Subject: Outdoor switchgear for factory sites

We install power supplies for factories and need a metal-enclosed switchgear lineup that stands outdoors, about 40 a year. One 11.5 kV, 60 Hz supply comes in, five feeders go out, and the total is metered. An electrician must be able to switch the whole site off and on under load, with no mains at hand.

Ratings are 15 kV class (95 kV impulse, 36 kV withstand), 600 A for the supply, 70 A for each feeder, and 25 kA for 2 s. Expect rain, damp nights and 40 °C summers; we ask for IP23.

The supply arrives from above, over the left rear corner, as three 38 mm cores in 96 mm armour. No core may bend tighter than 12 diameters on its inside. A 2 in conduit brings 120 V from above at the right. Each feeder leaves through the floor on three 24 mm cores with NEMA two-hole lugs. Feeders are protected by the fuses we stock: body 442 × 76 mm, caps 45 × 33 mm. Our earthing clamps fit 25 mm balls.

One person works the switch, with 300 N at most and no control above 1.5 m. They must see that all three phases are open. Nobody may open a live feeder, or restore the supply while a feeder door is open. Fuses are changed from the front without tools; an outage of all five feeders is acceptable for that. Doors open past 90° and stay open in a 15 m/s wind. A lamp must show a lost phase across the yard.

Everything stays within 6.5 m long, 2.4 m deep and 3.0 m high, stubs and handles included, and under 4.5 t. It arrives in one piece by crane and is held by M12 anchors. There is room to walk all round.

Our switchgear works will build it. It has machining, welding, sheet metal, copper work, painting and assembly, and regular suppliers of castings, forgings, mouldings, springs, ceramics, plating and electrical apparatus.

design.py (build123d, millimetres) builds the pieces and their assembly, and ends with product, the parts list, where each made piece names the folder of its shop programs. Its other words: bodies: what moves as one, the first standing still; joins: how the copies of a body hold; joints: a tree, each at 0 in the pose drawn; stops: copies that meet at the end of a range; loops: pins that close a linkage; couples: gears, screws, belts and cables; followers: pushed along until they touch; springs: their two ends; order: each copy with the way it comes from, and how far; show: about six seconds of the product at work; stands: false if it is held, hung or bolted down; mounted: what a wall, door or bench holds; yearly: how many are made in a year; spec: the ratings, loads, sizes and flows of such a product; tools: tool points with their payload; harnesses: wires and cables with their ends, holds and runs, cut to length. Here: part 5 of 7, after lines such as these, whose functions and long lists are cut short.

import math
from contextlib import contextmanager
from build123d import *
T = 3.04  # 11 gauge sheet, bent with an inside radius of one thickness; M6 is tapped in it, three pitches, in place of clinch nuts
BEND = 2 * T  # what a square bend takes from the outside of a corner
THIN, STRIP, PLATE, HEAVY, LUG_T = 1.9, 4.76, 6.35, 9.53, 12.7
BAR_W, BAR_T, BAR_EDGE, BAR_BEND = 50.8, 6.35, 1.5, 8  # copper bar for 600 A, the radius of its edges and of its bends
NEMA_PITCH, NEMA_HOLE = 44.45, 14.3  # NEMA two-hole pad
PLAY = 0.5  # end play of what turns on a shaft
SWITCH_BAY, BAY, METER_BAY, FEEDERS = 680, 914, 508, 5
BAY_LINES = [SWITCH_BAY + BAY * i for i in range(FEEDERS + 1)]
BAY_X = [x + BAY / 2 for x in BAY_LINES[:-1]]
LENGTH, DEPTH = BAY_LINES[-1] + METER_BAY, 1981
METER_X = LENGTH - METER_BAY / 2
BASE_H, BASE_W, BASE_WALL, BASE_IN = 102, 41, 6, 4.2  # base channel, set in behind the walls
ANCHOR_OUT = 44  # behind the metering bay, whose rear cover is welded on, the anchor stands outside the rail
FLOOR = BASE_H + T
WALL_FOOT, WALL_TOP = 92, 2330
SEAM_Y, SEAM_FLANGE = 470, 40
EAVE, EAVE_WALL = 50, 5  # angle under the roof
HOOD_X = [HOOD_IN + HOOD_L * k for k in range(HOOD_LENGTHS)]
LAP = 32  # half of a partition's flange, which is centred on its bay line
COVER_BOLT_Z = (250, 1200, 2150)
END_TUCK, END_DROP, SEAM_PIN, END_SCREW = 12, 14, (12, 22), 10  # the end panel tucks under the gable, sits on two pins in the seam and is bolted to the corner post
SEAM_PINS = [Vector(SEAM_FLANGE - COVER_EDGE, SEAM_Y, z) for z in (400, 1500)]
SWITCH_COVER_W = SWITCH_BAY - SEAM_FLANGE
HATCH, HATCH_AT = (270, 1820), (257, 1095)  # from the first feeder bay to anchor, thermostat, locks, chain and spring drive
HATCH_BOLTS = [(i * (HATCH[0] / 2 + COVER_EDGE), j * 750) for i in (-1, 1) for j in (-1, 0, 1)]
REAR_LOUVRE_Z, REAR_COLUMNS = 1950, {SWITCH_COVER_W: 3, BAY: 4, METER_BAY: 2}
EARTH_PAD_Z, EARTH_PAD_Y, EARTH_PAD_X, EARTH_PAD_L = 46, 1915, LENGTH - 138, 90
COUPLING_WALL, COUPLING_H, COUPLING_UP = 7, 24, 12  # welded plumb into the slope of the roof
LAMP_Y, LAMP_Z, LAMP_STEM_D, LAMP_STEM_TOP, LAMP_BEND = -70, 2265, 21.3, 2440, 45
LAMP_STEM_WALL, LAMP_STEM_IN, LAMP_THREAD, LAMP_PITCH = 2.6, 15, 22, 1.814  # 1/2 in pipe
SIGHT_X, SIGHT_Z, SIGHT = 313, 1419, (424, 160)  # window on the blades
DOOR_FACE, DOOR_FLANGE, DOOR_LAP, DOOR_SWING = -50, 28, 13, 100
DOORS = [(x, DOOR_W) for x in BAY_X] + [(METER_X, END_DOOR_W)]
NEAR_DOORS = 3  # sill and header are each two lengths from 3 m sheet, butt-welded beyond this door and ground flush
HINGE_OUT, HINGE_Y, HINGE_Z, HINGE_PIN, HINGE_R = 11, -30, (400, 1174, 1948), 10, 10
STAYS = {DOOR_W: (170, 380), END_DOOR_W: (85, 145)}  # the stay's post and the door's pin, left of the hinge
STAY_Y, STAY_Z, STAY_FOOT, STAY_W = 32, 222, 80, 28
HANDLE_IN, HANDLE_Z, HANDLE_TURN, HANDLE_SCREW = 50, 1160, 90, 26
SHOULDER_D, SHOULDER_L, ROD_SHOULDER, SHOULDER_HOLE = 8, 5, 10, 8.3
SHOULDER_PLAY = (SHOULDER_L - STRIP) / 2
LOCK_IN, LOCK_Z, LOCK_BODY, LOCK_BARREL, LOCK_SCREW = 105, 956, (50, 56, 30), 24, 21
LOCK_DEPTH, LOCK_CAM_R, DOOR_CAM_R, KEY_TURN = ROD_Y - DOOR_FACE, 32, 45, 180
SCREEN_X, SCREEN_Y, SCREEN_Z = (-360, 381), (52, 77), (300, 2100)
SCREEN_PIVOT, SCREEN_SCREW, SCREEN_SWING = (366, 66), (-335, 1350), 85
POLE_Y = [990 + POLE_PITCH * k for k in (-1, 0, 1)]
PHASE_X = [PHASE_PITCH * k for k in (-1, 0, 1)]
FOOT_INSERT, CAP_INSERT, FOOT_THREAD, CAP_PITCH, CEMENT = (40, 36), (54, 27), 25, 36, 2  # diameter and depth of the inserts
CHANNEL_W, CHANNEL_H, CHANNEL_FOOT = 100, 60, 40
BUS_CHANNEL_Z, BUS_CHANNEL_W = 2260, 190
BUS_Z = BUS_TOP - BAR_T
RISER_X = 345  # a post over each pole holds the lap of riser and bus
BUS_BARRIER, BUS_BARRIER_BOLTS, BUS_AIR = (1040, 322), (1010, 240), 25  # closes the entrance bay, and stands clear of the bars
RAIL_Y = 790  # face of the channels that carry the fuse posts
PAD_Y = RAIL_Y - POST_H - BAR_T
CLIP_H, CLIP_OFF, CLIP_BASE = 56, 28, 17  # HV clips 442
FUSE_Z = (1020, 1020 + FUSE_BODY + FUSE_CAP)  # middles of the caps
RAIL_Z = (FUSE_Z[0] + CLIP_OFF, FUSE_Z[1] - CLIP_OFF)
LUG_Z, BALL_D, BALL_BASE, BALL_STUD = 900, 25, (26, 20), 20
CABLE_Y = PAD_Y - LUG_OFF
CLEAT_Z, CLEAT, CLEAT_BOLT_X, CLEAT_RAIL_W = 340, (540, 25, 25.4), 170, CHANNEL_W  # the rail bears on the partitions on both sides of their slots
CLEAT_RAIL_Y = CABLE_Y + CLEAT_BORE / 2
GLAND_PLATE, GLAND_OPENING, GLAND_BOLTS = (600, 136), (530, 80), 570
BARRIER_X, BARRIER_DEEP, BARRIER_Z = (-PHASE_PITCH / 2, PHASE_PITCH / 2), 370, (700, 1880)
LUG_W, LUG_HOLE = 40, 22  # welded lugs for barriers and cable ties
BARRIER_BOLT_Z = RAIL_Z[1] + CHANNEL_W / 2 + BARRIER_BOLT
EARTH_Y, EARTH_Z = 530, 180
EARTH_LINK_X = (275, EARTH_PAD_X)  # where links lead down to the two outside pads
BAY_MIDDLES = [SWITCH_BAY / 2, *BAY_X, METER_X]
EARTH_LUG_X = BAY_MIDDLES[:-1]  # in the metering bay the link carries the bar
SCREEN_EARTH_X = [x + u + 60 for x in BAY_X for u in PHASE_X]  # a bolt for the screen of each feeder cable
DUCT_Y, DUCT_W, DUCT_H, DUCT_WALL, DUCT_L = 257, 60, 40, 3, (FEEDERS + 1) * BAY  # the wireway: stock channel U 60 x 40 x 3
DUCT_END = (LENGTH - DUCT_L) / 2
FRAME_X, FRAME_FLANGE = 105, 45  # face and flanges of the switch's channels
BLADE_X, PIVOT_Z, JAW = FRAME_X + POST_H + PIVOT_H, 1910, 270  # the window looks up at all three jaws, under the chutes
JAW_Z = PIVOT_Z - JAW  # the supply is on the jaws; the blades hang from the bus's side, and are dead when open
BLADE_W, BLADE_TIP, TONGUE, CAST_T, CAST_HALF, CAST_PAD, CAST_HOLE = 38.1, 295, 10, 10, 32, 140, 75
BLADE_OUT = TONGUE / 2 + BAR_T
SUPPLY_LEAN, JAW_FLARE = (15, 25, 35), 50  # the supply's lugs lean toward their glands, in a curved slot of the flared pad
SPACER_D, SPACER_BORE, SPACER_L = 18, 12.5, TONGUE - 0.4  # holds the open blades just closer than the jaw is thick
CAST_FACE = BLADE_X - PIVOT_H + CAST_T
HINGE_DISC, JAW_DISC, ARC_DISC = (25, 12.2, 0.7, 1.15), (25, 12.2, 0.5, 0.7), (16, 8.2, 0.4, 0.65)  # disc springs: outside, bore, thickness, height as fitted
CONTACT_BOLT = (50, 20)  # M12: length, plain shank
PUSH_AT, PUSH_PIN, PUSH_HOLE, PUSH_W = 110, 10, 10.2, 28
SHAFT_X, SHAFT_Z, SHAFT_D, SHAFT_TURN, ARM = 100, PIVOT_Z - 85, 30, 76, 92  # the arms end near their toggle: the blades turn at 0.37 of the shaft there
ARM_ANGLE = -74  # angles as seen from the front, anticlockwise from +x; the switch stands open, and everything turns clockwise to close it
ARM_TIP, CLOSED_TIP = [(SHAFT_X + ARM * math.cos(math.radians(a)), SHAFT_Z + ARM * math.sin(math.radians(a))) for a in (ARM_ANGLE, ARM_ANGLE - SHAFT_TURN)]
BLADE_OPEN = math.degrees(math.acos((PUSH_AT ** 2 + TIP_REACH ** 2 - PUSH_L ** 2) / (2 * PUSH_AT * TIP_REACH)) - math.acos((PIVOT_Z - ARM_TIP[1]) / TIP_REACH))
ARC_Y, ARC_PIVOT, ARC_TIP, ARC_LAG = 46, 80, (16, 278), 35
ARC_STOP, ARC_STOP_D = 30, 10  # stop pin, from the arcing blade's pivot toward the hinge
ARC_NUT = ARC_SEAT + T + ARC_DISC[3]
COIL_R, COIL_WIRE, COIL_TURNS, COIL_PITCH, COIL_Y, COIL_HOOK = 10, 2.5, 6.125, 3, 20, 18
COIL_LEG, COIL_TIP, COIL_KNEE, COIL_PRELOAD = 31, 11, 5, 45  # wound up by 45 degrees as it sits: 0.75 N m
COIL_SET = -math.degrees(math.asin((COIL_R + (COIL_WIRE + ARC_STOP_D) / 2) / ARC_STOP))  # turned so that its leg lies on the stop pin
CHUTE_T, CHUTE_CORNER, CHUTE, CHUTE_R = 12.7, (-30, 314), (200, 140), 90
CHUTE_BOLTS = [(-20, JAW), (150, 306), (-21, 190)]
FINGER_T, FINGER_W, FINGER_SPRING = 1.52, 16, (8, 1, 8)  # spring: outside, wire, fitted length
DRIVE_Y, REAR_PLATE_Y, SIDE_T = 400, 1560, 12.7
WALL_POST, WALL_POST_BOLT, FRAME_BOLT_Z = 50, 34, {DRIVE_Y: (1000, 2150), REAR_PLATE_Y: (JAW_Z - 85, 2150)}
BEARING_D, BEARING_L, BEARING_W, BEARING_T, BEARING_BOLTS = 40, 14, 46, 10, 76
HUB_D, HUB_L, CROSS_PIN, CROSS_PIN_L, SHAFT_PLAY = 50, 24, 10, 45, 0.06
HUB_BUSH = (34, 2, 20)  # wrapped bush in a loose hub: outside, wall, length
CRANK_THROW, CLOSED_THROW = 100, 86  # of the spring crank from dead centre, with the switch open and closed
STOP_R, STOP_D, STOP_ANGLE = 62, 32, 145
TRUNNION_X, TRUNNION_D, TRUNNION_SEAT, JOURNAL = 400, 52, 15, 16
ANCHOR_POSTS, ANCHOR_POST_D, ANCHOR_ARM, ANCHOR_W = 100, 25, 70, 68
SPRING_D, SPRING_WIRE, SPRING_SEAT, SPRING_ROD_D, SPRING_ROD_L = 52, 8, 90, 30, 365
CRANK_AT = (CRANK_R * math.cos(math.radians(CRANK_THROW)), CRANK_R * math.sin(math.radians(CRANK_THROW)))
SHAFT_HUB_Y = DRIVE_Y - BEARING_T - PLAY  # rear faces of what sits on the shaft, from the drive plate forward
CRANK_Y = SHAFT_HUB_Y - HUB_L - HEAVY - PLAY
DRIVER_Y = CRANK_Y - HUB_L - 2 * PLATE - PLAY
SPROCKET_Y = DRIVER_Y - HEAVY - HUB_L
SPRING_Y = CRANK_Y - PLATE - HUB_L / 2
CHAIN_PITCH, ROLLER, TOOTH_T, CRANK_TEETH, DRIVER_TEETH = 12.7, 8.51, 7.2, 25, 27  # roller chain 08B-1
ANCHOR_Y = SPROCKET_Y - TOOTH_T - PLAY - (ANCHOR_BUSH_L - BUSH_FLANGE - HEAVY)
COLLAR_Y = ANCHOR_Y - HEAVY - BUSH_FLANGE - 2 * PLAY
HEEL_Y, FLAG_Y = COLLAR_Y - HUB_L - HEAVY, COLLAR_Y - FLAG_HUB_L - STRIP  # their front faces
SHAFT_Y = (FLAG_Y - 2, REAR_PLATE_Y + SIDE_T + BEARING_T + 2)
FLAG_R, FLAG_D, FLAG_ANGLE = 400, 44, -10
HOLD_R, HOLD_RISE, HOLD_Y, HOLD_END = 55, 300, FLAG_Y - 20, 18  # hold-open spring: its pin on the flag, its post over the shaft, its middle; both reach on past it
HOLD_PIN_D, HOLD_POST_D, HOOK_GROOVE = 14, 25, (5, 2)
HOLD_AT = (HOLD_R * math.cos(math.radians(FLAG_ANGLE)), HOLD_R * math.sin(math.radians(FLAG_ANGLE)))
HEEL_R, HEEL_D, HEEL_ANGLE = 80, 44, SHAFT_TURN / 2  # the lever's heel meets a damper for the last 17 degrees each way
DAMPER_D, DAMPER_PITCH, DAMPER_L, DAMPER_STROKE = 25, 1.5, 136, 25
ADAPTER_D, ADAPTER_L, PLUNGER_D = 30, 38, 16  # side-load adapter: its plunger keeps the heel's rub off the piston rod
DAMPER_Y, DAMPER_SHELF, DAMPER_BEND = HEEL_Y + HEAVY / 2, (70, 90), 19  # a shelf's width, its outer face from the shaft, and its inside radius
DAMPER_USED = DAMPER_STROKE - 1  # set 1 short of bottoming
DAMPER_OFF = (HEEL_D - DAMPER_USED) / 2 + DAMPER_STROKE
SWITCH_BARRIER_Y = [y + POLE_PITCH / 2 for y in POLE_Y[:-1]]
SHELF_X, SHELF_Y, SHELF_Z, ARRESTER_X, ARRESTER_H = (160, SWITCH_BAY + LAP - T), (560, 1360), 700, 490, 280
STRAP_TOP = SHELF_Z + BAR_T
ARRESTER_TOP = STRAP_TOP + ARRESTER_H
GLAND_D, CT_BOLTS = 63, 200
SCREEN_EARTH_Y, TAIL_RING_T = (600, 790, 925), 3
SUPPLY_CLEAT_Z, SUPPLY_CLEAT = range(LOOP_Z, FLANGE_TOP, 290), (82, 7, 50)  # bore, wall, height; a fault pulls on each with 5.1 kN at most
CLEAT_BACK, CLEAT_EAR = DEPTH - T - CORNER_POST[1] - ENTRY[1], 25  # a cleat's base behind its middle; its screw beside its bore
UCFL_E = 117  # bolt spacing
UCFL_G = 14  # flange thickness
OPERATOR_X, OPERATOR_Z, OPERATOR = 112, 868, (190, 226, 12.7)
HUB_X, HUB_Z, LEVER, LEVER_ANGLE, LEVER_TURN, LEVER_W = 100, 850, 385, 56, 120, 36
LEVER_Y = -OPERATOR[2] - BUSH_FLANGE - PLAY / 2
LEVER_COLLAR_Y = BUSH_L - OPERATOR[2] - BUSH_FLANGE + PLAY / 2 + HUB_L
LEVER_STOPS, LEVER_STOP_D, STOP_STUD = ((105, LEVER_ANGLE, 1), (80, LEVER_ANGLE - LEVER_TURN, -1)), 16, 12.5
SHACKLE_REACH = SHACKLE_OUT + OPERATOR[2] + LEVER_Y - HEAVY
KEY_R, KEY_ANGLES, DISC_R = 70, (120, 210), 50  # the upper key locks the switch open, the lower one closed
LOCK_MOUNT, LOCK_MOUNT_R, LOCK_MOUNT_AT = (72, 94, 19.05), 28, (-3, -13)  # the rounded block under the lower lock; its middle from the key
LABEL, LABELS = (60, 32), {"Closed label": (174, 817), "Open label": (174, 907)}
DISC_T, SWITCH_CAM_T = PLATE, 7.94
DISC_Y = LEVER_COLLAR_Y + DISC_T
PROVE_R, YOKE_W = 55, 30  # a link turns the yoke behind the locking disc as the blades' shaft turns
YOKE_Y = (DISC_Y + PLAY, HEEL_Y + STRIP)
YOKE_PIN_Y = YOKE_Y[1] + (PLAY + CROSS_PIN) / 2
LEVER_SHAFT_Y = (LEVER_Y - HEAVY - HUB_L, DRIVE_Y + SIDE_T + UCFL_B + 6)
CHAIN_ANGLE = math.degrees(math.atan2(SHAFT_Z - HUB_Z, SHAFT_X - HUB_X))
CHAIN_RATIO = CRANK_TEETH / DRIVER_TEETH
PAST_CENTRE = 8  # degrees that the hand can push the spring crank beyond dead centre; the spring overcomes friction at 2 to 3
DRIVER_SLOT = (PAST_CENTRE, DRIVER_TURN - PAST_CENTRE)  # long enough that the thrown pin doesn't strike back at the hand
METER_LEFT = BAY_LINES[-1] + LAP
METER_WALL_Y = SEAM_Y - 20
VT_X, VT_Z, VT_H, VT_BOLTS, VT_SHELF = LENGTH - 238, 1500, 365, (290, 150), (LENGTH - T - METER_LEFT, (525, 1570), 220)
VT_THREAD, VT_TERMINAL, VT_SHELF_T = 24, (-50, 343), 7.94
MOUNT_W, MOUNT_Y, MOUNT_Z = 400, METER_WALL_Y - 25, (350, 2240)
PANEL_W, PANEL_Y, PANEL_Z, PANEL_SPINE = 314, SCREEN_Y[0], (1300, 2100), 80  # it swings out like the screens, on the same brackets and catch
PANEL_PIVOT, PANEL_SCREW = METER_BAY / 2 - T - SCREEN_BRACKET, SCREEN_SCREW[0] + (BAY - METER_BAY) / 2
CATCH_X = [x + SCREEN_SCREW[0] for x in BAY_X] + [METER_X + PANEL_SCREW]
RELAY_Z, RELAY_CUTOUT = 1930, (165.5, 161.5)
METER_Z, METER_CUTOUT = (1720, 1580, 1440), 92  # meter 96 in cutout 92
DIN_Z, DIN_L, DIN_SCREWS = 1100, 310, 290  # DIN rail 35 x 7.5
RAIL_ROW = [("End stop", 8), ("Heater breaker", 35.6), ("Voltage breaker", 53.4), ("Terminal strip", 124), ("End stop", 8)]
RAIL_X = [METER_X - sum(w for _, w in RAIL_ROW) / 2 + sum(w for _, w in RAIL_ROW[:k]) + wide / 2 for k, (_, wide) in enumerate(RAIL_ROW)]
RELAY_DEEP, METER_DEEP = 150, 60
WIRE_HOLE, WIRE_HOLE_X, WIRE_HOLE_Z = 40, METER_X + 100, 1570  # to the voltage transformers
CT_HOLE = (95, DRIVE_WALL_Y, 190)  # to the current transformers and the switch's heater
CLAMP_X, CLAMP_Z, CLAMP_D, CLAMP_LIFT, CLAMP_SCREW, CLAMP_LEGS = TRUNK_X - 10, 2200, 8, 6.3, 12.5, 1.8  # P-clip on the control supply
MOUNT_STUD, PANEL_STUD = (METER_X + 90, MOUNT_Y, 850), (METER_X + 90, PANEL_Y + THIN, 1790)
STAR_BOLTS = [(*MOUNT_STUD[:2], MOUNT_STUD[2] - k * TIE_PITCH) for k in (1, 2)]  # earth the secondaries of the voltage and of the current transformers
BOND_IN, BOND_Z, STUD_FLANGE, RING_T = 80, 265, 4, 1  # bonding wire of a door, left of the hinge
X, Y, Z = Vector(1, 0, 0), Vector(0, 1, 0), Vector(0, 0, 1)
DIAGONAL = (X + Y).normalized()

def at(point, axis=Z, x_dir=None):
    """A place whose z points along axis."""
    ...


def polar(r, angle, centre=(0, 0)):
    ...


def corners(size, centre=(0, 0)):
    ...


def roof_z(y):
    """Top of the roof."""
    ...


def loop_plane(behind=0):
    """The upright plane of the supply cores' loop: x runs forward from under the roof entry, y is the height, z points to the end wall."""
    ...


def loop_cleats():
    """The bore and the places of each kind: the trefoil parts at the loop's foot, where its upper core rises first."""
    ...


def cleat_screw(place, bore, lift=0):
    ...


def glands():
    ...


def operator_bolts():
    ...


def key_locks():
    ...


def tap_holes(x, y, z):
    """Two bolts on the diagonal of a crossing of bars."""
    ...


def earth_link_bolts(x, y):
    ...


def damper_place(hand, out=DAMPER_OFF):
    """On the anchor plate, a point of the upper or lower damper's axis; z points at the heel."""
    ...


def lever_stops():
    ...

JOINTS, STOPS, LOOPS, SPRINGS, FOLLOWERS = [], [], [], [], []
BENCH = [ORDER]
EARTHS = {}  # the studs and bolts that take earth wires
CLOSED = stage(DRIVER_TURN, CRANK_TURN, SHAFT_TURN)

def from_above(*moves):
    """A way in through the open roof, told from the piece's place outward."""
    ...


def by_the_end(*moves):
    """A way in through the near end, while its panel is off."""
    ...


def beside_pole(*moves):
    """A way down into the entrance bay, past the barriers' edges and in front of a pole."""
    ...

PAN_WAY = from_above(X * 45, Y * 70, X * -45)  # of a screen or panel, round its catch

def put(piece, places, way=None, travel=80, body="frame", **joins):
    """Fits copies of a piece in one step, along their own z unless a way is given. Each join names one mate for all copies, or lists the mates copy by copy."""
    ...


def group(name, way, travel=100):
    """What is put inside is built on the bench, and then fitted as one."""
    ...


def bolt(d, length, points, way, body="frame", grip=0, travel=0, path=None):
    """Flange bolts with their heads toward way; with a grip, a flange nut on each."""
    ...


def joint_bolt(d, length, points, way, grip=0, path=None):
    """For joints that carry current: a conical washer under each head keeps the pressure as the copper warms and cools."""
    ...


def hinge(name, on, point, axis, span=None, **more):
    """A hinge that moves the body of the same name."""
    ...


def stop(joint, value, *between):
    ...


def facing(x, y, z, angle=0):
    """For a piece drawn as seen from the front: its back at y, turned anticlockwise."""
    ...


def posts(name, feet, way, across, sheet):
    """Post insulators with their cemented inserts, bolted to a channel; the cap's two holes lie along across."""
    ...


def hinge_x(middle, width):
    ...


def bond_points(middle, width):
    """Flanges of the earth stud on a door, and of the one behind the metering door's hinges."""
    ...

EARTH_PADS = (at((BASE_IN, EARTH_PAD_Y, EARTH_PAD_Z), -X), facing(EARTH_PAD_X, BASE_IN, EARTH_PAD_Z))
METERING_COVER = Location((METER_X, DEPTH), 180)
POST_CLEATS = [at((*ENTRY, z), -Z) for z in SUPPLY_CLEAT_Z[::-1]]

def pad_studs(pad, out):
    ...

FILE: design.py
def weld_house():
    """The house is MIG welded, stitched along the sheets, and painted afterwards. The earth links and the earth bar are bolted in before floor and far end cover them."""
    rails = (put("Front base rail", Pos(LENGTH / 2, BASE_IN)), )
    ends = (put("Near base end", Location((BASE_IN, DEPTH / 2), -90), Z, 120, weld=rails),
            put("Far base end", Location((LENGTH - BASE_IN, DEPTH / 2), 90), Z, 120, weld=rails))
    rails += (put("Rear base rail", Location((LENGTH / 2, DEPTH - BASE_IN), 180), Z, 120, weld=ends), )
    put("Anchor lug", Location((METER_X, DEPTH - BASE_IN + ANCHOR_OUT), -90), weld=rails[1])
    put("Base cross member", [Location((x - BASE_W / 2, DEPTH / 2), -90) for x in BAY_LINES], Z, 120, weld=rails)
    for piece, place, pad, aside in zip(("Near earth link", "Far earth link"), (Pos(), Pos(EARTH_PAD_X, 0)), EARTH_PADS, (Y * -20, X * -65)):  # masked for the paint
        inward = -Plane(pad).z_dir
        put(piece, place, [inward * BASE_W - Y * (BASE_W if inward.X else 0), Z * 200])
        bolt(12, 40, pad_studs(pad, -BASE_WALL - BAR_T), inward, path=[inward * 75, aside, Z * 200])  # screwed through the channel, they stand outside as studs
    floors = [put("Switch bay floor", Pos(BAY_MIDDLES[0], 0, BASE_H), weld=(*rails, ends[0])),
              *(put("Feeder floor", Pos(x, 0, BASE_H), weld=rails) for x in BAY_X),
              put("Metering floor", Pos(METER_X, 0, BASE_H), weld=(*rails, ends[1]))]
    put("Wireway", Pos(DUCT_END, DUCT_Y, FLOOR), weld=tuple(floors))
    walls = [put("Entrance partition", Pos(BAY_LINES[0], 0), weld=floors[1])]
    drive_wall = put("Drive wall", Pos(), -X, weld=(floors[0], walls[0]))
    wall_posts = put("Wall post", [Pos(T, y + SIDE_T, FLOOR) for y in (DRIVE_Y, REAR_PLATE_Y)], -X, weld=[(floors[0], drive_wall), floors[0]])
    for i, x in enumerate(BAY_X):
        fuse_rails = put("Support channel", [facing(x, RAIL_Y, z) for z in RAIL_Z], X, weld=walls[i])
        others = [put("Cleat rail", facing(x, CLEAT_RAIL_Y, CLEAT_Z), X, weld=walls[i]),
                  *put("Bus channel", [at((x, y, BUS_CHANNEL_Z), -Z) for y in POLE_Y], X, weld=walls[i])]
        put("Barrier bracket", Pos(x, RAIL_Y, RAIL_Z[1] + CHANNEL_W / 2), weld=fuse_rails[1])
        walls.append(put("Partition", Pos(BAY_LINES[i + 1], 0), [X * 90, Z * 100], weld=(floors[i + 2], *fuse_rails, *others)))
    put("Earth lug", [facing(x, EARTH_Y + LUG_T, EARTH_Z, -90) for x in EARTH_LUG_X], Z, weld=floors)
    put("Earth bar", Pos(0, EARTH_Y, EARTH_Z), X, LENGTH)  # masked for the paint
    joint_bolt(10, 30, [p for x in EARTH_LINK_X for p in earth_link_bolts(x, EARTH_Y - BAR_T)], -Y, grip=2 * BAR_T)
    put("Loop plate", loop_plane(CLEAT_BACK + PLATE).location, Z, weld=floors[0])
    put("Cable shelf", Pos(), from_above(Z * 2, Y * 60, X * -70), weld=(floors[0], drive_wall, walls[0]))
    corner_post = put("Corner post", Pos(), -X, weld=floors[0])
    gussets = put("Stay post", [Pos(hinge_x(x, width) - STAYS[width][0], STAY_Y, FLOOR) for x, width in DOORS], weld=floors[1:])
    for piece, z in (("Screen foot bracket", SCREEN_Z[0] - PLATE), ("Screen hinge bracket", SCREEN_Z[1] + 1)):
        put(piece, [Pos(x + SCREEN_PIVOT[0], SCREEN_PIVOT[1], z) for x in BAY_X], -X, weld=walls[1:])
    put("Screen catch", [facing(x, SCREEN_Y[1] + HEAVY, SCREEN_SCREW[1], 180) for x in CATCH_X], X, weld=walls)
    shelf = put("Transformer shelf", Pos(METER_LEFT, 0, VT_Z), X, weld=walls[-1])
    meter_wall = put("Metering wall", Pos(LENGTH, 0), Z, 2300, weld=(walls[-1], floors[-1]))
    mount = put("Mounting plate", Pos(METER_X, 0), -Y, 200, weld=meter_wall)
    eaves = put("Eave angle", [at((LENGTH - BEND, T, WALL_TOP), -X, Y), at((BEND, DEPTH - T, WALL_TOP), X, -Y)], Z, weld=[tuple(walls), (*walls, corner_post)])
    sill = put("Sill", Pos(), -Y, weld=(*floors[1:NEAR_DOORS + 1], *gussets[:NEAR_DOORS]))
    far_sill = put("Far sill", Pos(), -Y, weld=(sill, *floors[NEAR_DOORS + 1:], *gussets[NEAR_DOORS:]))
    mullions = put("Mullion", [Pos(x, 0) for x in BAY_LINES[1:]], -Y, weld=[(sill if k < NEAR_DOORS else far_sill, wall) for k, wall in enumerate(walls[1:])])
    header = put("Header", Pos(), -Y, weld=(eaves[0], *mullions[:NEAR_DOORS]))
    far_header = put("Far header", Pos(), -Y, weld=(header, eaves[0], *mullions[NEAR_DOORS:]))
    corner = put("Switch bay front", Pos(), -X, 800, weld=(sill, header, floors[0], walls[0], eaves[0], wall_posts[0]))
    far = put("Far corner panel", Pos(LENGTH, 0), X, weld=(far_sill, far_header, floors[-1], meter_wall))
    put("End rail", at((T, SEAM_Y, WALL_TOP), Y), Z, weld=(corner, wall_posts[1], eaves[1]))
    far_end = put("Far end panel", Pos(LENGTH, 0), X, weld=(floors[-1], meter_wall, shelf))
    with group("metering cover", Y):
        cover = put("Metering cover", METERING_COVER, Y, weld=(walls[-1], far_end, eaves[1]))
        put("Metering insect screen", METERING_COVER * Pos(0, T, REAR_LOUVRE_Z), -Y, weld=cover)
    put("Seam pin", [at(p - Y * T, Y) for p in SEAM_PINS], by_the_end(Y * -(SEAM_PIN[1] + BEND), X * 40, Y * 50), weld=corner)
    put("Switch window retainer", at((SIGHT_X, T, SIGHT_Z), Y, -X), from_above(Y * 80), weld=corner)
    put("Latch keeper", [at((x - width / 2 + DOOR_LAP - BEND - 12, T, HANDLE_Z), Y, -X) for x, width in DOORS], Y, 120, weld=[corner, *mullions])
    put("Hinge pintle", [Location((hinge_x(*door), HINGE_Y, z - LUG_T), 90) for door in DOORS for z in HINGE_Z], -Y, weld=[m for m in (*mullions, far) for _ in HINGE_Z])
    EARTHS[f"wall {len(DOORS)}"] = put("Earth stud", at(bond_points(*DOORS[-1])[1] - Y * STUD_FLANGE, Y), Y, 120, weld=far)
    EARTHS["plate"] = put("Earth stud", facing(*MOUNT_STUD), weld=mount)
    put("Screen hinge bracket", [Pos(METER_X + PANEL_PIVOT, SCREEN_PIVOT[1], z) for z in (PANEL_Z[0] - PLATE, PANEL_Z[1] + 1)], -X, weld=far)
    hood = put("Rain hood", Pos(HOOD_X[0], 0), -Y, weld=(corner, header))
    hood = put("Rain hood", Pos(HOOD_X[1], 0), -Y, weld=(hood, header, far_header))
    put("Far rain hood", Pos(HOOD_X[2], 0), -Y, weld=(hood, far_header, far))
    put("Lamp stem", Pos(METER_X, 0, LAMP_Z), -Y, weld=far_header)


def on_shaft(y, angle=0):
    return facing(SHAFT_X, y, SHAFT_Z, angle)


def on_crank(y, angle=0):
    return facing(HUB_X, y, HUB_Z, angle)


def cross_pin(hubs, place, body):
    """Drives a spring pin through each hub and its shaft."""
    put("Cross pin", [place(y) * Pos(0, 0, HUB_L / 2) * at((-CROSS_PIN_L / 2, 0, 0), X) for y in hubs], travel=HUB_D, body=body, press=list(hubs.values()))


def shaft_bearing(x, y, z, way):
    put("Shaft bearing", at((x, y, z), way), travel=200)
    bolt(8, 20, [Vector(x, y, z + s * BEARING_BOLTS / 2) + way * BEARING_T for s in (-1, 1)], way)


def contact_bolt(place, disc, high, body):
    """Clamps a pair of blades on their tongue through two disc springs."""
    rear, fore = place * Pos(0, 0, BLADE_OUT), place * at((0, 0, -BLADE_OUT), -Z)
    for face in (rear, fore):
        put(disc, face, travel=24, body=body)
    put("Contact bolt", rear * Pos(0, 0, high), travel=CONTACT_BOLT[0] + 2, body=body)
    put("Stop nut M12", fore * Pos(0, 0, high), travel=30, body=body)


def fit_pole(k, y):
    """The pole hangs from its hinge."""
    blade, rod, arcing = (f"{name} {'ABC'[k]}" for name in ("blade", "pushrod", "arcing blade"))
    pole, swung = at((BLADE_X, y, PIVOT_Z), -Z), at((BLADE_X, y, PIVOT_Z), Y) * Rot(0, 0, -BLADE_OPEN)
    put("Hinge casting", pole, X)
    bolt(10, 30, [(CAST_FACE, y + s * CAP_PITCH / 2, PIVOT_Z) for s in (-1, 1)], X)
    put("Jaw casting", pole * Pos(0, 0, JAW), X)
    chute, arc = Vector(BLADE_X, y + ARC_Y, PIVOT_Z), swung * Pos(0, ARC_PIVOT)
    with group(f"arc chute {'ABC'[k]}", X, 160):
        bracket = put("Chute bracket", Pos(BLADE_X, y, JAW_Z), X)
        for s in (-1, 1):  # silver-brazed by torch at the root, so that the nylon screw carries no contact; the coil springs give the pressure
            put("Contact finger", at(chute + (0, s * T / 2, -JAW), Z * s), Y * s, solder=bracket)
        for s, half in ((-1, "Front chute half"), (1, "Rear chute half")):
            put("Finger spring", at(chute + (ARC_TIP[0], s * (T / 2 + FINGER_T), -JAW), Y * s))
            put(half, at(chute, -Z), Y * s)
        put("Chute screw", [at(chute + (u, CHUTE_T, -w), Y) for u, w in CHUTE_BOLTS], travel=27)  # nylon, so that no metal floats beside the arc
    bolt(10, 30, [(CAST_FACE, y - CAP_PITCH / 2, JAW_Z), (CAST_FACE + T, y + CAP_PITCH / 2, JAW_Z)], X)
    coil = arc * Pos(0, 0, COIL_Y) * Rot(0, 0, COIL_SET)
    with group(blade, X, 140):
        put("Main blade", swung * Pos(0, 0, TONGUE / 2), body=blade)
        put("Arcing pivot", arc * Pos(0, 0, BLADE_OUT), body=blade)  # its silvered flange carries the current
        pin = put("Arcing stop pin", arc * Pos(0, -ARC_STOP, BLADE_OUT), body=blade)
        put("Flange nut M8", [arc * at((0, v, TONGUE / 2), -Z) for v in (0, -ARC_STOP)], travel=20, body=blade)
        put("Blade spacer", swung * Pos(0, JAW, TONGUE / 2 - SPACER_L), -Y, body=blade)
        put("Main blade", swung * Pos(0, 0, -BLADE_OUT), -Y, body=blade)
        contact_bolt(swung * Pos(0, JAW), "Jaw disc spring", JAW_DISC[3], blade)
        spring = put("Arcing spring", coil, body=blade)
        with group(arcing, Y, 80):
            quick = put("Arcing blade", arc * Pos(0, 0, ARC_Y - T / 2), body=arcing)
            put("Arcing tip", swung * Pos(*ARC_TIP, ARC_Y - T / 2), Plane(swung).y_dir, 20, body=arcing, solder=quick)
        put("Arcing disc spring", arc * Pos(0, 0, ARC_Y + T / 2), travel=20, body=blade)
        put("Stop nut M8", arc * Pos(0, 0, BLADE_OUT + ARC_NUT), travel=20, body=blade)
    contact_bolt(swung, "Hinge disc spring", HINGE_DISC[3], blade)
    pins = [Vector(ARM_TIP[0], y, ARM_TIP[1]), (swung * Pos(0, PUSH_AT)).position]
    line = (pins[1] - pins[0]).normalized()
    put("Pushrod", at(pins[0] + Y * HEAVY / 2, -Y, line), -line, 340, body=rod)
    for p, body in zip(pins, ("switch shaft", blade)):
        clevis = put("Clevis pin", at(p - Y * BLADE_OUT, -Y), travel=35, body=body)
        put("E-clip 8", at(p + Y * (BLADE_OUT + 0.32), Y, Z), -Z, 20, body=body, snap=clevis)
    hinge(blade, "frame", pole.position, Y)
    hinge(rod, "switch shaft", pins[0], Y)
    LOOPS.append({"between": [rod, blade], "at": pins[1], "axis": Y})
    hinge(arcing, blade, arc.position + Y * ARC_Y, Y, [0, ARC_LAG])
    for value in (0, ARC_LAG):
        stop(arcing, value, quick, pin)
    leg, hook = coil * Pos(COIL_R, -COIL_LEG, -1), coil * Rot(0, 0, 360 * COIL_TURNS) * Pos(COIL_R, COIL_HOOK, ARC_Y - COIL_Y)
    SPRINGS.append({"copy": spring, "from": [blade, leg.position], "to": [arcing, hook.position]})


def fit_spring_drive(shaft):
    """The sprocket's fork pushes the crank over dead centre, and the spring throws it on.

    The crank takes the shaft's fork along only when it has left the hand behind: the spring alone makes and breaks.
    """
    with group("shaft fork", -Y, 180):
        hub = put("Pinned hub", on_shaft(SHAFT_HUB_Y), body="switch shaft")
        shaft_fork = put("Fork", on_shaft(SHAFT_HUB_Y - HUB_L), body="switch shaft", weld=hub)
    cross_pin({SHAFT_HUB_Y: (hub, shaft)}, on_shaft, "switch shaft")
    pin, pivot = Vector(SHAFT_X + CRANK_AT[0], SPRING_Y, SHAFT_Z + CRANK_AT[1]), Vector(SHAFT_X + TRUNNION_X, SPRING_Y, SHAFT_Z)
    line = (pivot - pin).normalized()
    seat = pin + line * SPRING_SEAT
    with group("spring and crank", -Y, 200):
        hub = put("Loose hub", on_shaft(CRANK_Y - PLATE), body="spring crank")
        cheeks = tuple(put("Crank cheek", on_shaft(y, CRANK_THROW), way, body="spring crank", weld=hub) for y, way in ((CRANK_Y, Y), (CRANK_Y - PLATE - HUB_L, -Y)))
        put("Hub bush", on_shaft(SPRING_Y + HUB_BUSH[2] / 2), body="spring crank", press=hub)
        eye = put("Rod eye", at(pin, line), body="spring rod")
        crank_pin = put("Crank pin", facing(pin.X, CRANK_Y + PLAY + HEAVY, pin.Z), body="spring crank", press=cheeks)
        put("Spring rod", at(seat, line), body="spring rod", glue=eye)  # thread lock
        spring = put("Main spring", at(seat, line), travel=SPRING_ROD_L + 5)  # squeezed in a press and caged by a pin, which comes out once the anchor plate is on
        put("Trunnion", at(pivot, -Y, line), line, body="trunnion")
    with group("drive sprocket", -Y, 120):
        hub = put("Loose hub", on_shaft(DRIVER_Y - HEAVY), body="drive sprocket")
        driver_fork = put("Drive fork", on_shaft(DRIVER_Y), Y, body="drive sprocket", weld=hub)
        put("Drive sprocket", on_shaft(SPROCKET_Y, CHAIN_ANGLE), body="drive sprocket", weld=hub)
        put("Hub bush", on_shaft(SPROCKET_Y + (HUB_L + HUB_BUSH[2]) / 2), Y, body="drive sprocket", press=hub)
    dampers = {name: (on_shaft(ANCHOR_Y) * damper_place(s), pushed) for name, s, pushed in (("opening damper", 1, DAMPER_USED), ("closing damper", -1, 0))}
    with group("anchor plate", -Y):
        plate = put("Anchor plate", on_shaft(ANCHOR_Y))
        put("Anchor bush", on_shaft(ANCHOR_Y - HEAVY), press=plate)
        for name, (place, pushed) in dampers.items():
            put("Damper body", place, travel=DAMPER_L - ADAPTER_L - 5)
            put("Damper rod", place * Pos(0, 0, -pushed), body=name)
            as_unit(2)
            put("Damper nut", place * at((0, 0, DAMPER_OFF - DAMPER_SHELF[1]), -Z), travel=DAMPER_L)
    bolt(10, 20, [(pivot.X, ANCHOR_Y - HEAVY, SHAFT_Z + s * ANCHOR_POSTS / 2) for s in (-1, 1)], -Y)
    with group("position flag", -Y):
        hub = put("Flag hub", on_shaft(COLLAR_Y), body="switch shaft")
        lever = put("Damper lever", on_shaft(HEEL_Y + HEAVY, HEEL_ANGLE), body="switch shaft", weld=hub)
        flag = put("Position flag", on_shaft(FLAG_Y + STRIP, FLAG_ANGLE), body="switch shaft", weld=hub)
        put("Hold-open pin", on_shaft(FLAG_Y + STRIP) * Pos(*HOLD_AT), body="switch shaft", weld=flag)
    cross_pin({COLLAR_Y: (hub, shaft)}, on_shaft, "switch shaft")
    low, high = ((on_shaft(HOLD_Y) * Pos(*spot)).position for spot in (HOLD_AT, (0, HOLD_RISE)))
    pull = (high - low).normalized()
    holder = put("Hold-open spring", at(low + pull * HOLD_PIN_D / 2, pull), -Y, 40)  # keeps the blades up while the main spring is charged
    SPRINGS.append({"copy": holder, "from": ["frame", high], "to": ["switch shaft", low]})
    # Sprocket and spring crank turn loose on the shaft
    hinge("drive sprocket", "frame", (SHAFT_X, SPROCKET_Y + HUB_L / 2, SHAFT_Z), Y)
    ahead = [CRANK_THROW - angle for angle in DRIVER_SLOT[::-1]]  # how far the crank runs ahead of the sprocket
    hinge("spring crank", "drive sprocket", (SHAFT_X, SPRING_Y, SHAFT_Z), Y, ahead, after={"open key": KEY_TURN, "crank": PAST_CENTRE / CHAIN_RATIO, "switch shaft": 0})
    hinge("switch shaft", "frame", (SHAFT_X, DRIVE_Y, SHAFT_Z), Y, [0, SHAFT_TURN], holds_by=[shaft_fork, crank_pin],
          after={"open key": KEY_TURN, "crank": CRANK_THROW / CHAIN_RATIO, "spring crank": 0})
    for k, (lead, turn) in enumerate(zip(ahead, (0, SHAFT_TURN)), 1):
        stop("spring crank", lead, crank_pin, driver_fork)
        stop("switch shaft", turn, shaft_fork, f"Stop post-{k}")
    for k, (name, (place, pushed)) in enumerate(dampers.items(), 1):
        JOINTS.append({"name": name, "type": "slide", "on": "frame", "moves": name, "at": place.position, "axis": -Plane(place).z_dir, "range": [-pushed, DAMPER_STROKE - pushed]})
        FOLLOWERS.append({"joint": name, "between": [f"Damper rod-{k}", lever], "toward": -1})
    hinge("spring rod", "spring crank", pin, Y)
    JOINTS.append({"name": "trunnion", "type": "slide", "on": "spring rod", "moves": "trunnion", "at": pivot, "axis": line})
    LOOPS.append({"between": ["trunnion", "frame"], "at": pivot, "axis": Y})
    SPRINGS.append({"copy": spring, "from": ["spring rod", seat], "to": ["trunnion", pivot - line * TRUNNION_SEAT]})


def fit_switch():
    levels, middle = (JAW_Z, PIVOT_Z), (DRIVE_Y + SIDE_T + REAR_PLATE_Y) / 2
    with group("switch", [Y * -2, X * 45, Z * 1700]):
        plate = put("Drive plate", facing(0, DRIVE_Y + SIDE_T, 0))
        upright = [Location((FRAME_X, middle, z - CHANNEL_W / 2), 90) for z in levels]
        rails = put("Switch channel", [*upright, at((RISER_X - CHANNEL_W / 2, middle, BUS_CHANNEL_Z), X)], Y, weld=plate)
        put("Rear plate", facing(0, REAR_PLATE_Y + SIDE_T, 0), Y, weld=tuple(rails))
        put("Stop post", [facing(x, DRIVE_Y, z) for x, z in (polar(STOP_R, s * STOP_ANGLE, (SHAFT_X, SHAFT_Z)) for s in (1, -1))], weld=plate)
        put("Anchor post", [facing(SHAFT_X + TRUNNION_X, DRIVE_Y, SHAFT_Z + s * ANCHOR_POSTS / 2) for s in (1, -1)], weld=plate)
        put("Hold-open post", on_shaft(DRIVE_Y + SIDE_T) * Pos(0, HOLD_RISE), weld=plate)
        put("Barrier lug", [facing(FRAME_X + LUG_HOLE, y + STRIP / 2 + HEAVY, PIVOT_Z, 180) for y in SWITCH_BARRIER_Y], X, weld=rails[1])
        put("Switch barrier comb", Location((FRAME_X, POLE_Y[1], JAW_Z + CHANNEL_W / 2), 90), weld=rails[0])
        with group("switch shaft", -X, 130):
            shaft = put("Switch shaft", on_shaft(SHAFT_Y[1]), body="switch shaft")
            for y in POLE_Y[::-1]:
                for back in (y + BLADE_OUT, y - TONGUE / 2):
                    put("Shaft arm", on_shaft(back, ARM_ANGLE), travel=back - SHAFT_Y[0] + 5, body="switch shaft", weld=shaft)
        shaft_bearing(SHAFT_X, DRIVE_Y, SHAFT_Z, -Y)
        shaft_bearing(SHAFT_X, REAR_PLATE_Y + SIDE_T, SHAFT_Z, Y)
        fit_spring_drive(shaft)
        posts("switch posts", [(FRAME_X, y, z) for y in POLE_Y for z in levels], X, Y, BASE_WALL)
        posts("riser posts", [(RISER_X, y, BUS_CHANNEL_Z) for y in POLE_Y], -Z, DIAGONAL, BASE_WALL)
        for k, y in enumerate(POLE_Y):
            fit_pole(k, y)
        put("Switch barrier", [facing(FRAME_X, y + STRIP / 2, 0) for y in SWITCH_BARRIER_Y], X, 480)  # clear, so that the window shows all three blades
        bolt(8, 16, [(FRAME_X + LUG_HOLE, y - STRIP / 2, PIVOT_Z) for y in SWITCH_BARRIER_Y], -Y)
    bolt(10, 20, [(WALL_POST_BOLT, y + SIDE_T + EAVE_WALL, z) for y, heights in FRAME_BOLT_Z.items() for z in heights], Y, path=by_the_end(Y * 22, X * 30, Y * 80))


def key_lock(name, on, pieces, x, y, z, angle, wall, screw, thick=STRIP, lift=0, path=None):
    """A trapped-key lock (body, plug and cam) that stands lift off the face at y; its cam points at angle."""
    body, plug, cam = pieces
    put(body, facing(x, y - lift, z), travel=80 + lift, body=on)
    put(plug, facing(x, y - lift, z), body=name)
    as_unit(2)
    bolt(6, screw, [(x, y + wall, z + s * LOCK_SCREW) for s in (-1, 1)], Y, on, travel=90, path=path)
    cam = put(cam, facing(x, y + LOCK_DEPTH + thick, z, angle), Y, 40, body=name)
    put("Cam screw", at((x, y + LOCK_DEPTH + thick, z), Y), travel=40, body=name)
    return cam


def as_unit(count):
    """The last copies are the parts of one bought unit, and go in together."""
    steps = [BENCH[-1].pop() for _ in range(count)][::-1]
    BENCH[-1].append({**steps[0], "put": [name for step in steps for name in step["put"]]})


def fit_operator():
    thick = OPERATOR[2]
    with group("operator plate", -Y):
        plate = put("Operator plate", Pos(), -Y)
        put("Crank bush", on_crank(-thick), press=plate)
        for label, (x, z) in LABELS.items():
            put(label, facing(x, -thick, z), glue=plate)
        stops = put("Crank stop", [facing(x, -thick, z, LEVER_ANGLE + 90) for x, z in lever_stops()], glue=plate)  # thread lock
    bolt(6, 12, [(x, T, z) for x, z in operator_bolts()], Y, travel=90)
    upper, lower = ((x, -thick, z) for x, z in key_locks())
    key_lock("open key", "frame", ("Upper lock body", "Upper key plug", "Switch lock cam"), *upper, KEY_ANGLES[0] + 180, thick + T, 25, SWITCH_CAM_T)
    put("Lock mount", facing(*lower))
    key_lock("closed key", "frame", ("Lower lock body", "Lower key plug", "Switch lock cam"), *lower, KEY_ANGLES[1], thick + T, 45, SWITCH_CAM_T, LOCK_MOUNT[2], from_above(Y * 110))
    hinge("open key", "frame", upper, Y, [0, KEY_TURN])
    hinge("closed key", "frame", lower, Y, [0, KEY_TURN], after=CLOSED)
    hubs = {}
    with group("crank shaft", from_above(Y * 108)):
        shaft = put("Crank shaft", on_crank(LEVER_SHAFT_Y[1]), body="crank")
        for piece, y, angle, back, way in (("Crank sprocket", SPROCKET_Y, CHAIN_ANGLE + 180, SPROCKET_Y + HUB_L, -Y), ("Locking disc", DISC_Y, 0, LEVER_COLLAR_Y, Y)):
            if hubs:
                put("Cross pin", on_crank(YOKE_PIN_Y) * at((-CROSS_PIN_L / 2, 0, 0), X), travel=HUB_D, body="crank", press=shaft)
                put("Proving yoke", on_crank(YOKE_Y[1], HEEL_ANGLE), travel=YOKE_Y[1] + 90, body="proving yoke")
            with group(piece.lower(), -Y, y + 90):
                hubs[back] = put("Pinned hub", on_crank(back), body="crank")
                put(piece, on_crank(y, angle), way, body="crank", weld=hubs[back])
        cross_pin({y: (hub, shaft) for y, hub in hubs.items()}, on_crank, "crank")
    with group("crank", -Y):
        lever, face = put("Operating lever", on_crank(LEVER_Y, LEVER_ANGLE), body="crank"), on_crank(LEVER_Y - HEAVY, LEVER_ANGLE)
        hub = put("Lever hub", on_crank(LEVER_Y - HEAVY), body="crank", weld=lever)
        put("Lever grip", face * Pos(LEVER, 0), body="crank", weld=lever)
        put("Padlock lug", [face * at((r, hand * (LEVER_W / 2 - 3), SHACKLE_REACH), -Y * hand, -Z) for r, _, hand in LEVER_STOPS], -Y, body="crank", weld=lever)
    cross_pin({LEVER_Y - HEAVY: (hub, shaft)}, on_crank, "crank")
    # Unlocked, the raised crank sinks through its slack, and rests on the spring.
    hinge("crank", "frame", (HUB_X, 0, HUB_Z), Y, [0, LEVER_TURN], after={"open key": KEY_TURN, "spring crank": 0, "switch shaft": 0}, holds_by=["Switch lock cam-1", "Locking disc-1"])
    for value, pin in zip((0, LEVER_TURN), stops):
        stop("crank", value, lever, pin)


def link_operator():
    """Joins the crank to the switch, which has come down beside its shaft."""
    seat = at((HUB_X, DRIVE_Y + SIDE_T, HUB_Z), Y, Z)  # the bearing swivels by 2 degrees, and floats 2 each way on its bolts: it is tightened where the shaft puts it
    put("Crank bearing housing", seat, by_the_end(Y * 80))
    put("Crank bearing outer ring", seat)
    put("Crank bearing inner ring", seat, body="crank")  # its two grub screws are run down on the shaft
    as_unit(3)
    bolt(12, 25, [(seat * Pos(s * UCFL_E / 2, 0, UCFL_G)).position for s in (-1, 1)], Y, path=by_the_end(Y * 80))
    put("Roller chain", on_crank(SPROCKET_Y - TOOTH_T / 2, CHAIN_ANGLE), "wound")
    low, high = ((place(HEEL_Y, HEEL_ANGLE) * Pos(-PROVE_R, 0)).position for place in (on_crank, on_shaft))
    put("Proving link", facing(low.X, HEEL_Y - SHOULDER_PLAY, low.Z, CHAIN_ANGLE), from_above(Y * -30), body="proving link")
    for point, body in ((low, "proving yoke"), (high, "switch shaft")):
        put("Shoulder screw", at(point, -Y), from_above(Y * -30), body=body)
    hinge("proving yoke", "crank", (HUB_X, sum(YOKE_Y) / 2, HUB_Z), Y)
    hinge("proving link", "switch shaft", high - Y * SHOULDER_L / 2, Y)
    LOOPS.append({"between": ["proving link", "proving yoke"], "at": low - Y * SHOULDER_L / 2, "axis": Y})
    put("Drive hatch", at((SWITCH_BAY + LAP, *HATCH_AT), X), [X * 200, Z * 100, Y * -700])  # it opens on the drive alone
    bolt(6, 12, [(SWITCH_BAY + LAP + T, HATCH_AT[0] + u, HATCH_AT[1] + v) for u, v in HATCH_BOLTS], X)


def fit_bus():
    posts("bus posts", [(x + u, y, BUS_CHANNEL_Z) for x in BAY_X for u, y in zip(PHASE_X, POLE_Y)], -Z, DIAGONAL, STRIP)
    middle = (POLE_Y[1], BUS_Z + BAR_T / 2)
    put("Bus barrier", at((SWITCH_BAY + LAP, *middle), X), travel=40)
    bolt(6, 12, [(SWITCH_BAY + LAP + PLATE, *p) for p in corners(BUS_BARRIER_BOLTS, middle)], X)
    for i, x in enumerate(BAY_X):  # each length slides in from the far end
        for phase, u, y in zip("ABC", PHASE_X, POLE_Y):
            put("Bus bar" if i else f"Incoming bar {phase}", Pos(x + u, y), X, LENGTH + BAY - BAY_LINES[i])
    put("Riser", [Pos(0, y) for y in POLE_Y], beside_pole(X * 10, Z * -10))
    put("Nut plate", [at((CAST_FACE + BAR_T, y, PIVOT_Z + CAST_HOLE + NEMA_PITCH / 2), X) for y in POLE_Y], travel=20)
    joint_bolt(12, 35, [(CAST_FACE - CAST_T, y, PIVOT_Z + CAST_HOLE + k * NEMA_PITCH) for y in POLE_Y for k in (0, 1)], -X)
    joint_bolt(10, 30, [p for y in POLE_Y for p in tap_holes(RISER_X, y, BUS_Z - BAR_T)], -Z, path=[Z * -35, X * 200, Y * DEPTH])
    EARTHS["feeder"] = bolt(6, 12, [(x, EARTH_Y - BAR_T - RING_T, EARTH_Z) for x in SCREEN_EARTH_X], -Y)
    put("Earthing ball stud", [facing(x, EARTH_Y - BAR_T, EARTH_Z) for x in EARTH_LUG_X], from_above(Y * -(BALL_STUD + 12), X * 200))


def fit_cleats(piece, bore, places):
    way = Plane(places[0]).y_dir
    put(piece, places, way, 30)
    bolt(10, 20, [cleat_screw(place, bore, SUPPLY_CLEAT[1]) for place in places], way)

def fit_shelf():
    put("Grommet", at(CT_HOLE, Y), travel=20, snap="Drive wall-1")
    put("Cable gland", [Pos(p) for p in glands()])
    put("Gland nut", [at(p - Z * T, -Z) for p in glands()])
    put("Arrester earth strap", Pos(ARRESTER_X, 0))
    joint_bolt(10, 30, [(ARRESTER_X, EARTH_Y - BAR_T, EARTH_Z)], -Y, grip=2 * BAR_T)
    put("Current transformer", [Pos(p) for p in glands()])
    bolt(6, 12, [p + (s * CT_BOLTS / 2, 0, 6) for p in glands() for s in (-1, 1)], Z)
    EARTHS["supply"] = bolt(10, 20, [(ARRESTER_X, y, STRAP_TOP + TAIL_RING_T) for y in SCREEN_EARTH_Y], Z)
    put("Surge arrester", [Pos(ARRESTER_X, y, STRAP_TOP) for y in POLE_Y])
    bolt(12, 25, [(ARRESTER_X, y, SHELF_Z - T) for y in POLE_Y], -Z, path=[Z * -100, Y * DEPTH])
    fit_cleats("Supply cleat", SUPPLY_CLEAT[0], POST_CLEATS)
    for piece, (bore, places) in loop_cleats().items():
        for place in places:
            fit_cleats(piece, bore, [place])


def fit_supply():
    """Through the open end, as on site: pole by pole, each termination is made up on its core and swung onto its pad. The end panel closes the room."""
    for y, lean in zip(POLE_Y, SUPPLY_LEAN):
        lug = at((CAST_FACE, y, JAW_Z - CAST_HOLE), X) * Rot(0, 0, -lean)
        put("Supply termination", lug, [X * 5, Plane(lug).y_dir * -120, X * -400])
        put("Arrester link", Pos(0, y), [X * 2 + Z * 2, Y * 80, X * -560])
        bolt(12, 25, [(ARRESTER_X, y, ARRESTER_TOP + BAR_T)], Z, path=by_the_end(Z * 30, Y * -60))
        for length, down, link in ((40, 0, BAR_T), (35, NEMA_PITCH, 0)):
            joint_bolt(12, length, [(lug * Pos(0, -down, -CAST_T)).position], -X)
            put("Flange nut M12", lug * Pos(0, -down, BAR_T + link), by_the_end(X * 25, Y * -90))
    put("End panel", Pos(), [Y * (SEAM_PIN[1] + 1), Z * -END_DROP, X * -200])
    bolt(END_SCREW, 20, [(SEAM_FLANGE / 2 + T, DEPTH, z) for z in COVER_BOLT_Z], Y)  # just round the corner: a spanner reaches them from the end


def fit_feeders():
    lines = [x + u for x in BAY_X for u in PHASE_X]
    posts("fuse posts", [(x, RAIL_Y, z) for x in lines for z in RAIL_Z], -Y, Z, T)
    for phase, u in zip("ABC", PHASE_X):
        put(f"Dropper {phase}", [Pos(x + u, 0) for x in BAY_X], [Z * -30, Y * -30])
    joint_bolt(10, 40, [p for x in BAY_X for u, y in zip(PHASE_X, POLE_Y) for p in tap_holes(x + u, y, BUS_Z - 2 * BAR_T)], -Z)
    put("Cable pad", [facing(x, PAD_Y + BAR_T, RAIL_Z[0]) for x in lines])
    put("Fuse clip", [facing(x, PAD_Y, z, angle) for x in lines for z, angle in zip(FUSE_Z, (180, 0))])
    joint_bolt(10, 30, [(x, PAD_Y - THIN, z + s * CAP_PITCH / 2) for x in lines for z in RAIL_Z for s in (-1, 1)], -Y)
    put("Gland plate", [Pos(x, CABLE_Y, FLOOR) for x in BAY_X])
    bolt(6, 12, [(x + s * GLAND_BOLTS / 2, CABLE_Y, FLOOR + PLATE) for x in BAY_X for s in (-1, 1)], Z)
    put("Feeder termination", [facing(x, PAD_Y, LUG_Z) for x in lines])
    put("Phase ball stud", [facing(x, PAD_Y - BAR_T, LUG_Z - NEMA_PITCH / 2) for x in lines], travel=25)
    joint_bolt(12, 35, [(x, PAD_Y + BAR_T, LUG_Z - k * NEMA_PITCH) for x in lines for k in (0, 1)], Y)
    put("Cable cleat", [Location((x, CABLE_Y, CLEAT_Z), 180) for x in BAY_X], -Y)
    bolt(10, 50, [(x + s * CLEAT_BOLT_X, CABLE_Y - CLEAT[1], CLEAT_Z) for x in BAY_X for s in (-1, 1)], -Y)
    put("Fuse barrier", [at((x + u + STRIP / 2, RAIL_Y, 0), -X, -Y) for x in BAY_X for u in BARRIER_X], -Y, 900)
    for s, u in zip((-1, 1), BARRIER_X):
        bolt(6, 12, [(x + u + s * STRIP / 2, RAIL_Y - LUG_HOLE, BARRIER_BOLT_Z) for x in BAY_X], X * s)
    put("Fuse", [Pos(x, PAD_Y - CLIP_H, sum(FUSE_Z) / 2) for x in lines], -Y, 700, snap=[(f"Fuse clip-{2 * k + 1}", f"Fuse clip-{2 * k + 2}") for k in range(len(lines))])


def fit_transformers():
    for phase, y in zip("ABC", POLE_Y):
        put(f"Transformer link {phase}", Pos(0, y), X, BAY + METER_BAY)
    put("Voltage transformer", [Pos(VT_X, y, VT_Z) for y in POLE_Y], X, 420)
    bolt(8, 16, [(*p, VT_Z + 6) for y in POLE_Y for p in corners(VT_BOLTS, (VT_X, y))[:-1]], Z)
    EARTHS["neutral"] = bolt(8, 16, [(*corners(VT_BOLTS, (VT_X, y))[-1], VT_Z + 6 + RING_T) for y in POLE_Y], Z)
    joint_bolt(10, 30, [(VT_X + VT_TERMINAL[0] - BAR_T, y, VT_Z + VT_TERMINAL[1]) for y in POLE_Y], -X, path=from_above(X * -35, Y * 80))


def fit_metering():
    put("Grommet", facing(WIRE_HOLE_X, METER_WALL_Y + T, WIRE_HOLE_Z), Y, 20, snap="Metering wall-1")
    put("Stem bush", at((METER_X, LAMP_STEM_IN, LAMP_Z), Y), from_above(Y * 60), press="Lamp stem-1")
    put("Supply clamp", facing(CLAMP_X, MOUNT_Y, CLAMP_Z), travel=20)
    bolt(5, 10, [(CLAMP_X + CLAMP_SCREW, MOUNT_Y - CLAMP_LEGS, CLAMP_Z)], -Y)
    put("Flange nut M6", at(Vector(MOUNT_STUD) - Y * (STUD_FLANGE + RING_T), -Y))
    EARTHS["star"] = bolt(6, 12, [Vector(p) - Y * RING_T for p in STAR_BOLTS], -Y)
    with group("terminal rail", -Y, 200):
        rail = put("DIN rail", facing(METER_X, MOUNT_Y, DIN_Z))
        for (piece, _), x in zip(RAIL_ROW, RAIL_X):
            put(piece, facing(x, MOUNT_Y - 7.5, DIN_Z), X, DIN_L, **({"clamp": rail} if piece == "End stop" else {}))
    bolt(5, 10, [(METER_X + s * DIN_SCREWS / 2, MOUNT_Y - 1, DIN_Z) for s in (-1, 1)], -Y)


def hang_instruments():
    body = "instrument panel"
    with group(body, PAN_WAY):
        panel = put("Instrument panel", Pos(METER_X, 0), body=body)
        EARTHS["panel"] = put("Earth stud", at(PANEL_STUD, Y), body=body, weld=panel)
        put("Flange nut M6", at(Vector(PANEL_STUD) + Y * (STUD_FLANGE + RING_T), Y), body=body)
        put("Alarm relay", facing(METER_X, PANEL_Y, RELAY_Z), travel=RELAY_DEEP + 10, body=body, snap=panel)
        put("Panel meter", [facing(METER_X, PANEL_Y, z) for z in METER_Z], body=body, snap=panel)
    hang_pan(len(DOORS), body, "panel screw", METER_X + PANEL_PIVOT, PANEL_Z)


def over_coupling(spot, above=0):
    return Vector(*spot, roof_z(spot[1]) + COUPLING_UP + above)


MESHES = {4: "Insect screen", 3: "Switch bay insect screen", 2: "Metering insect screen"}
COVERS = {"Switch bay cover": (SWITCH_COVER_W, [Location((SWITCH_BAY - SWITCH_COVER_W / 2, DEPTH), 180)]),
          "Feeder cover": (BAY, [Location((x, DEPTH), 180) for x in BAY_X])}
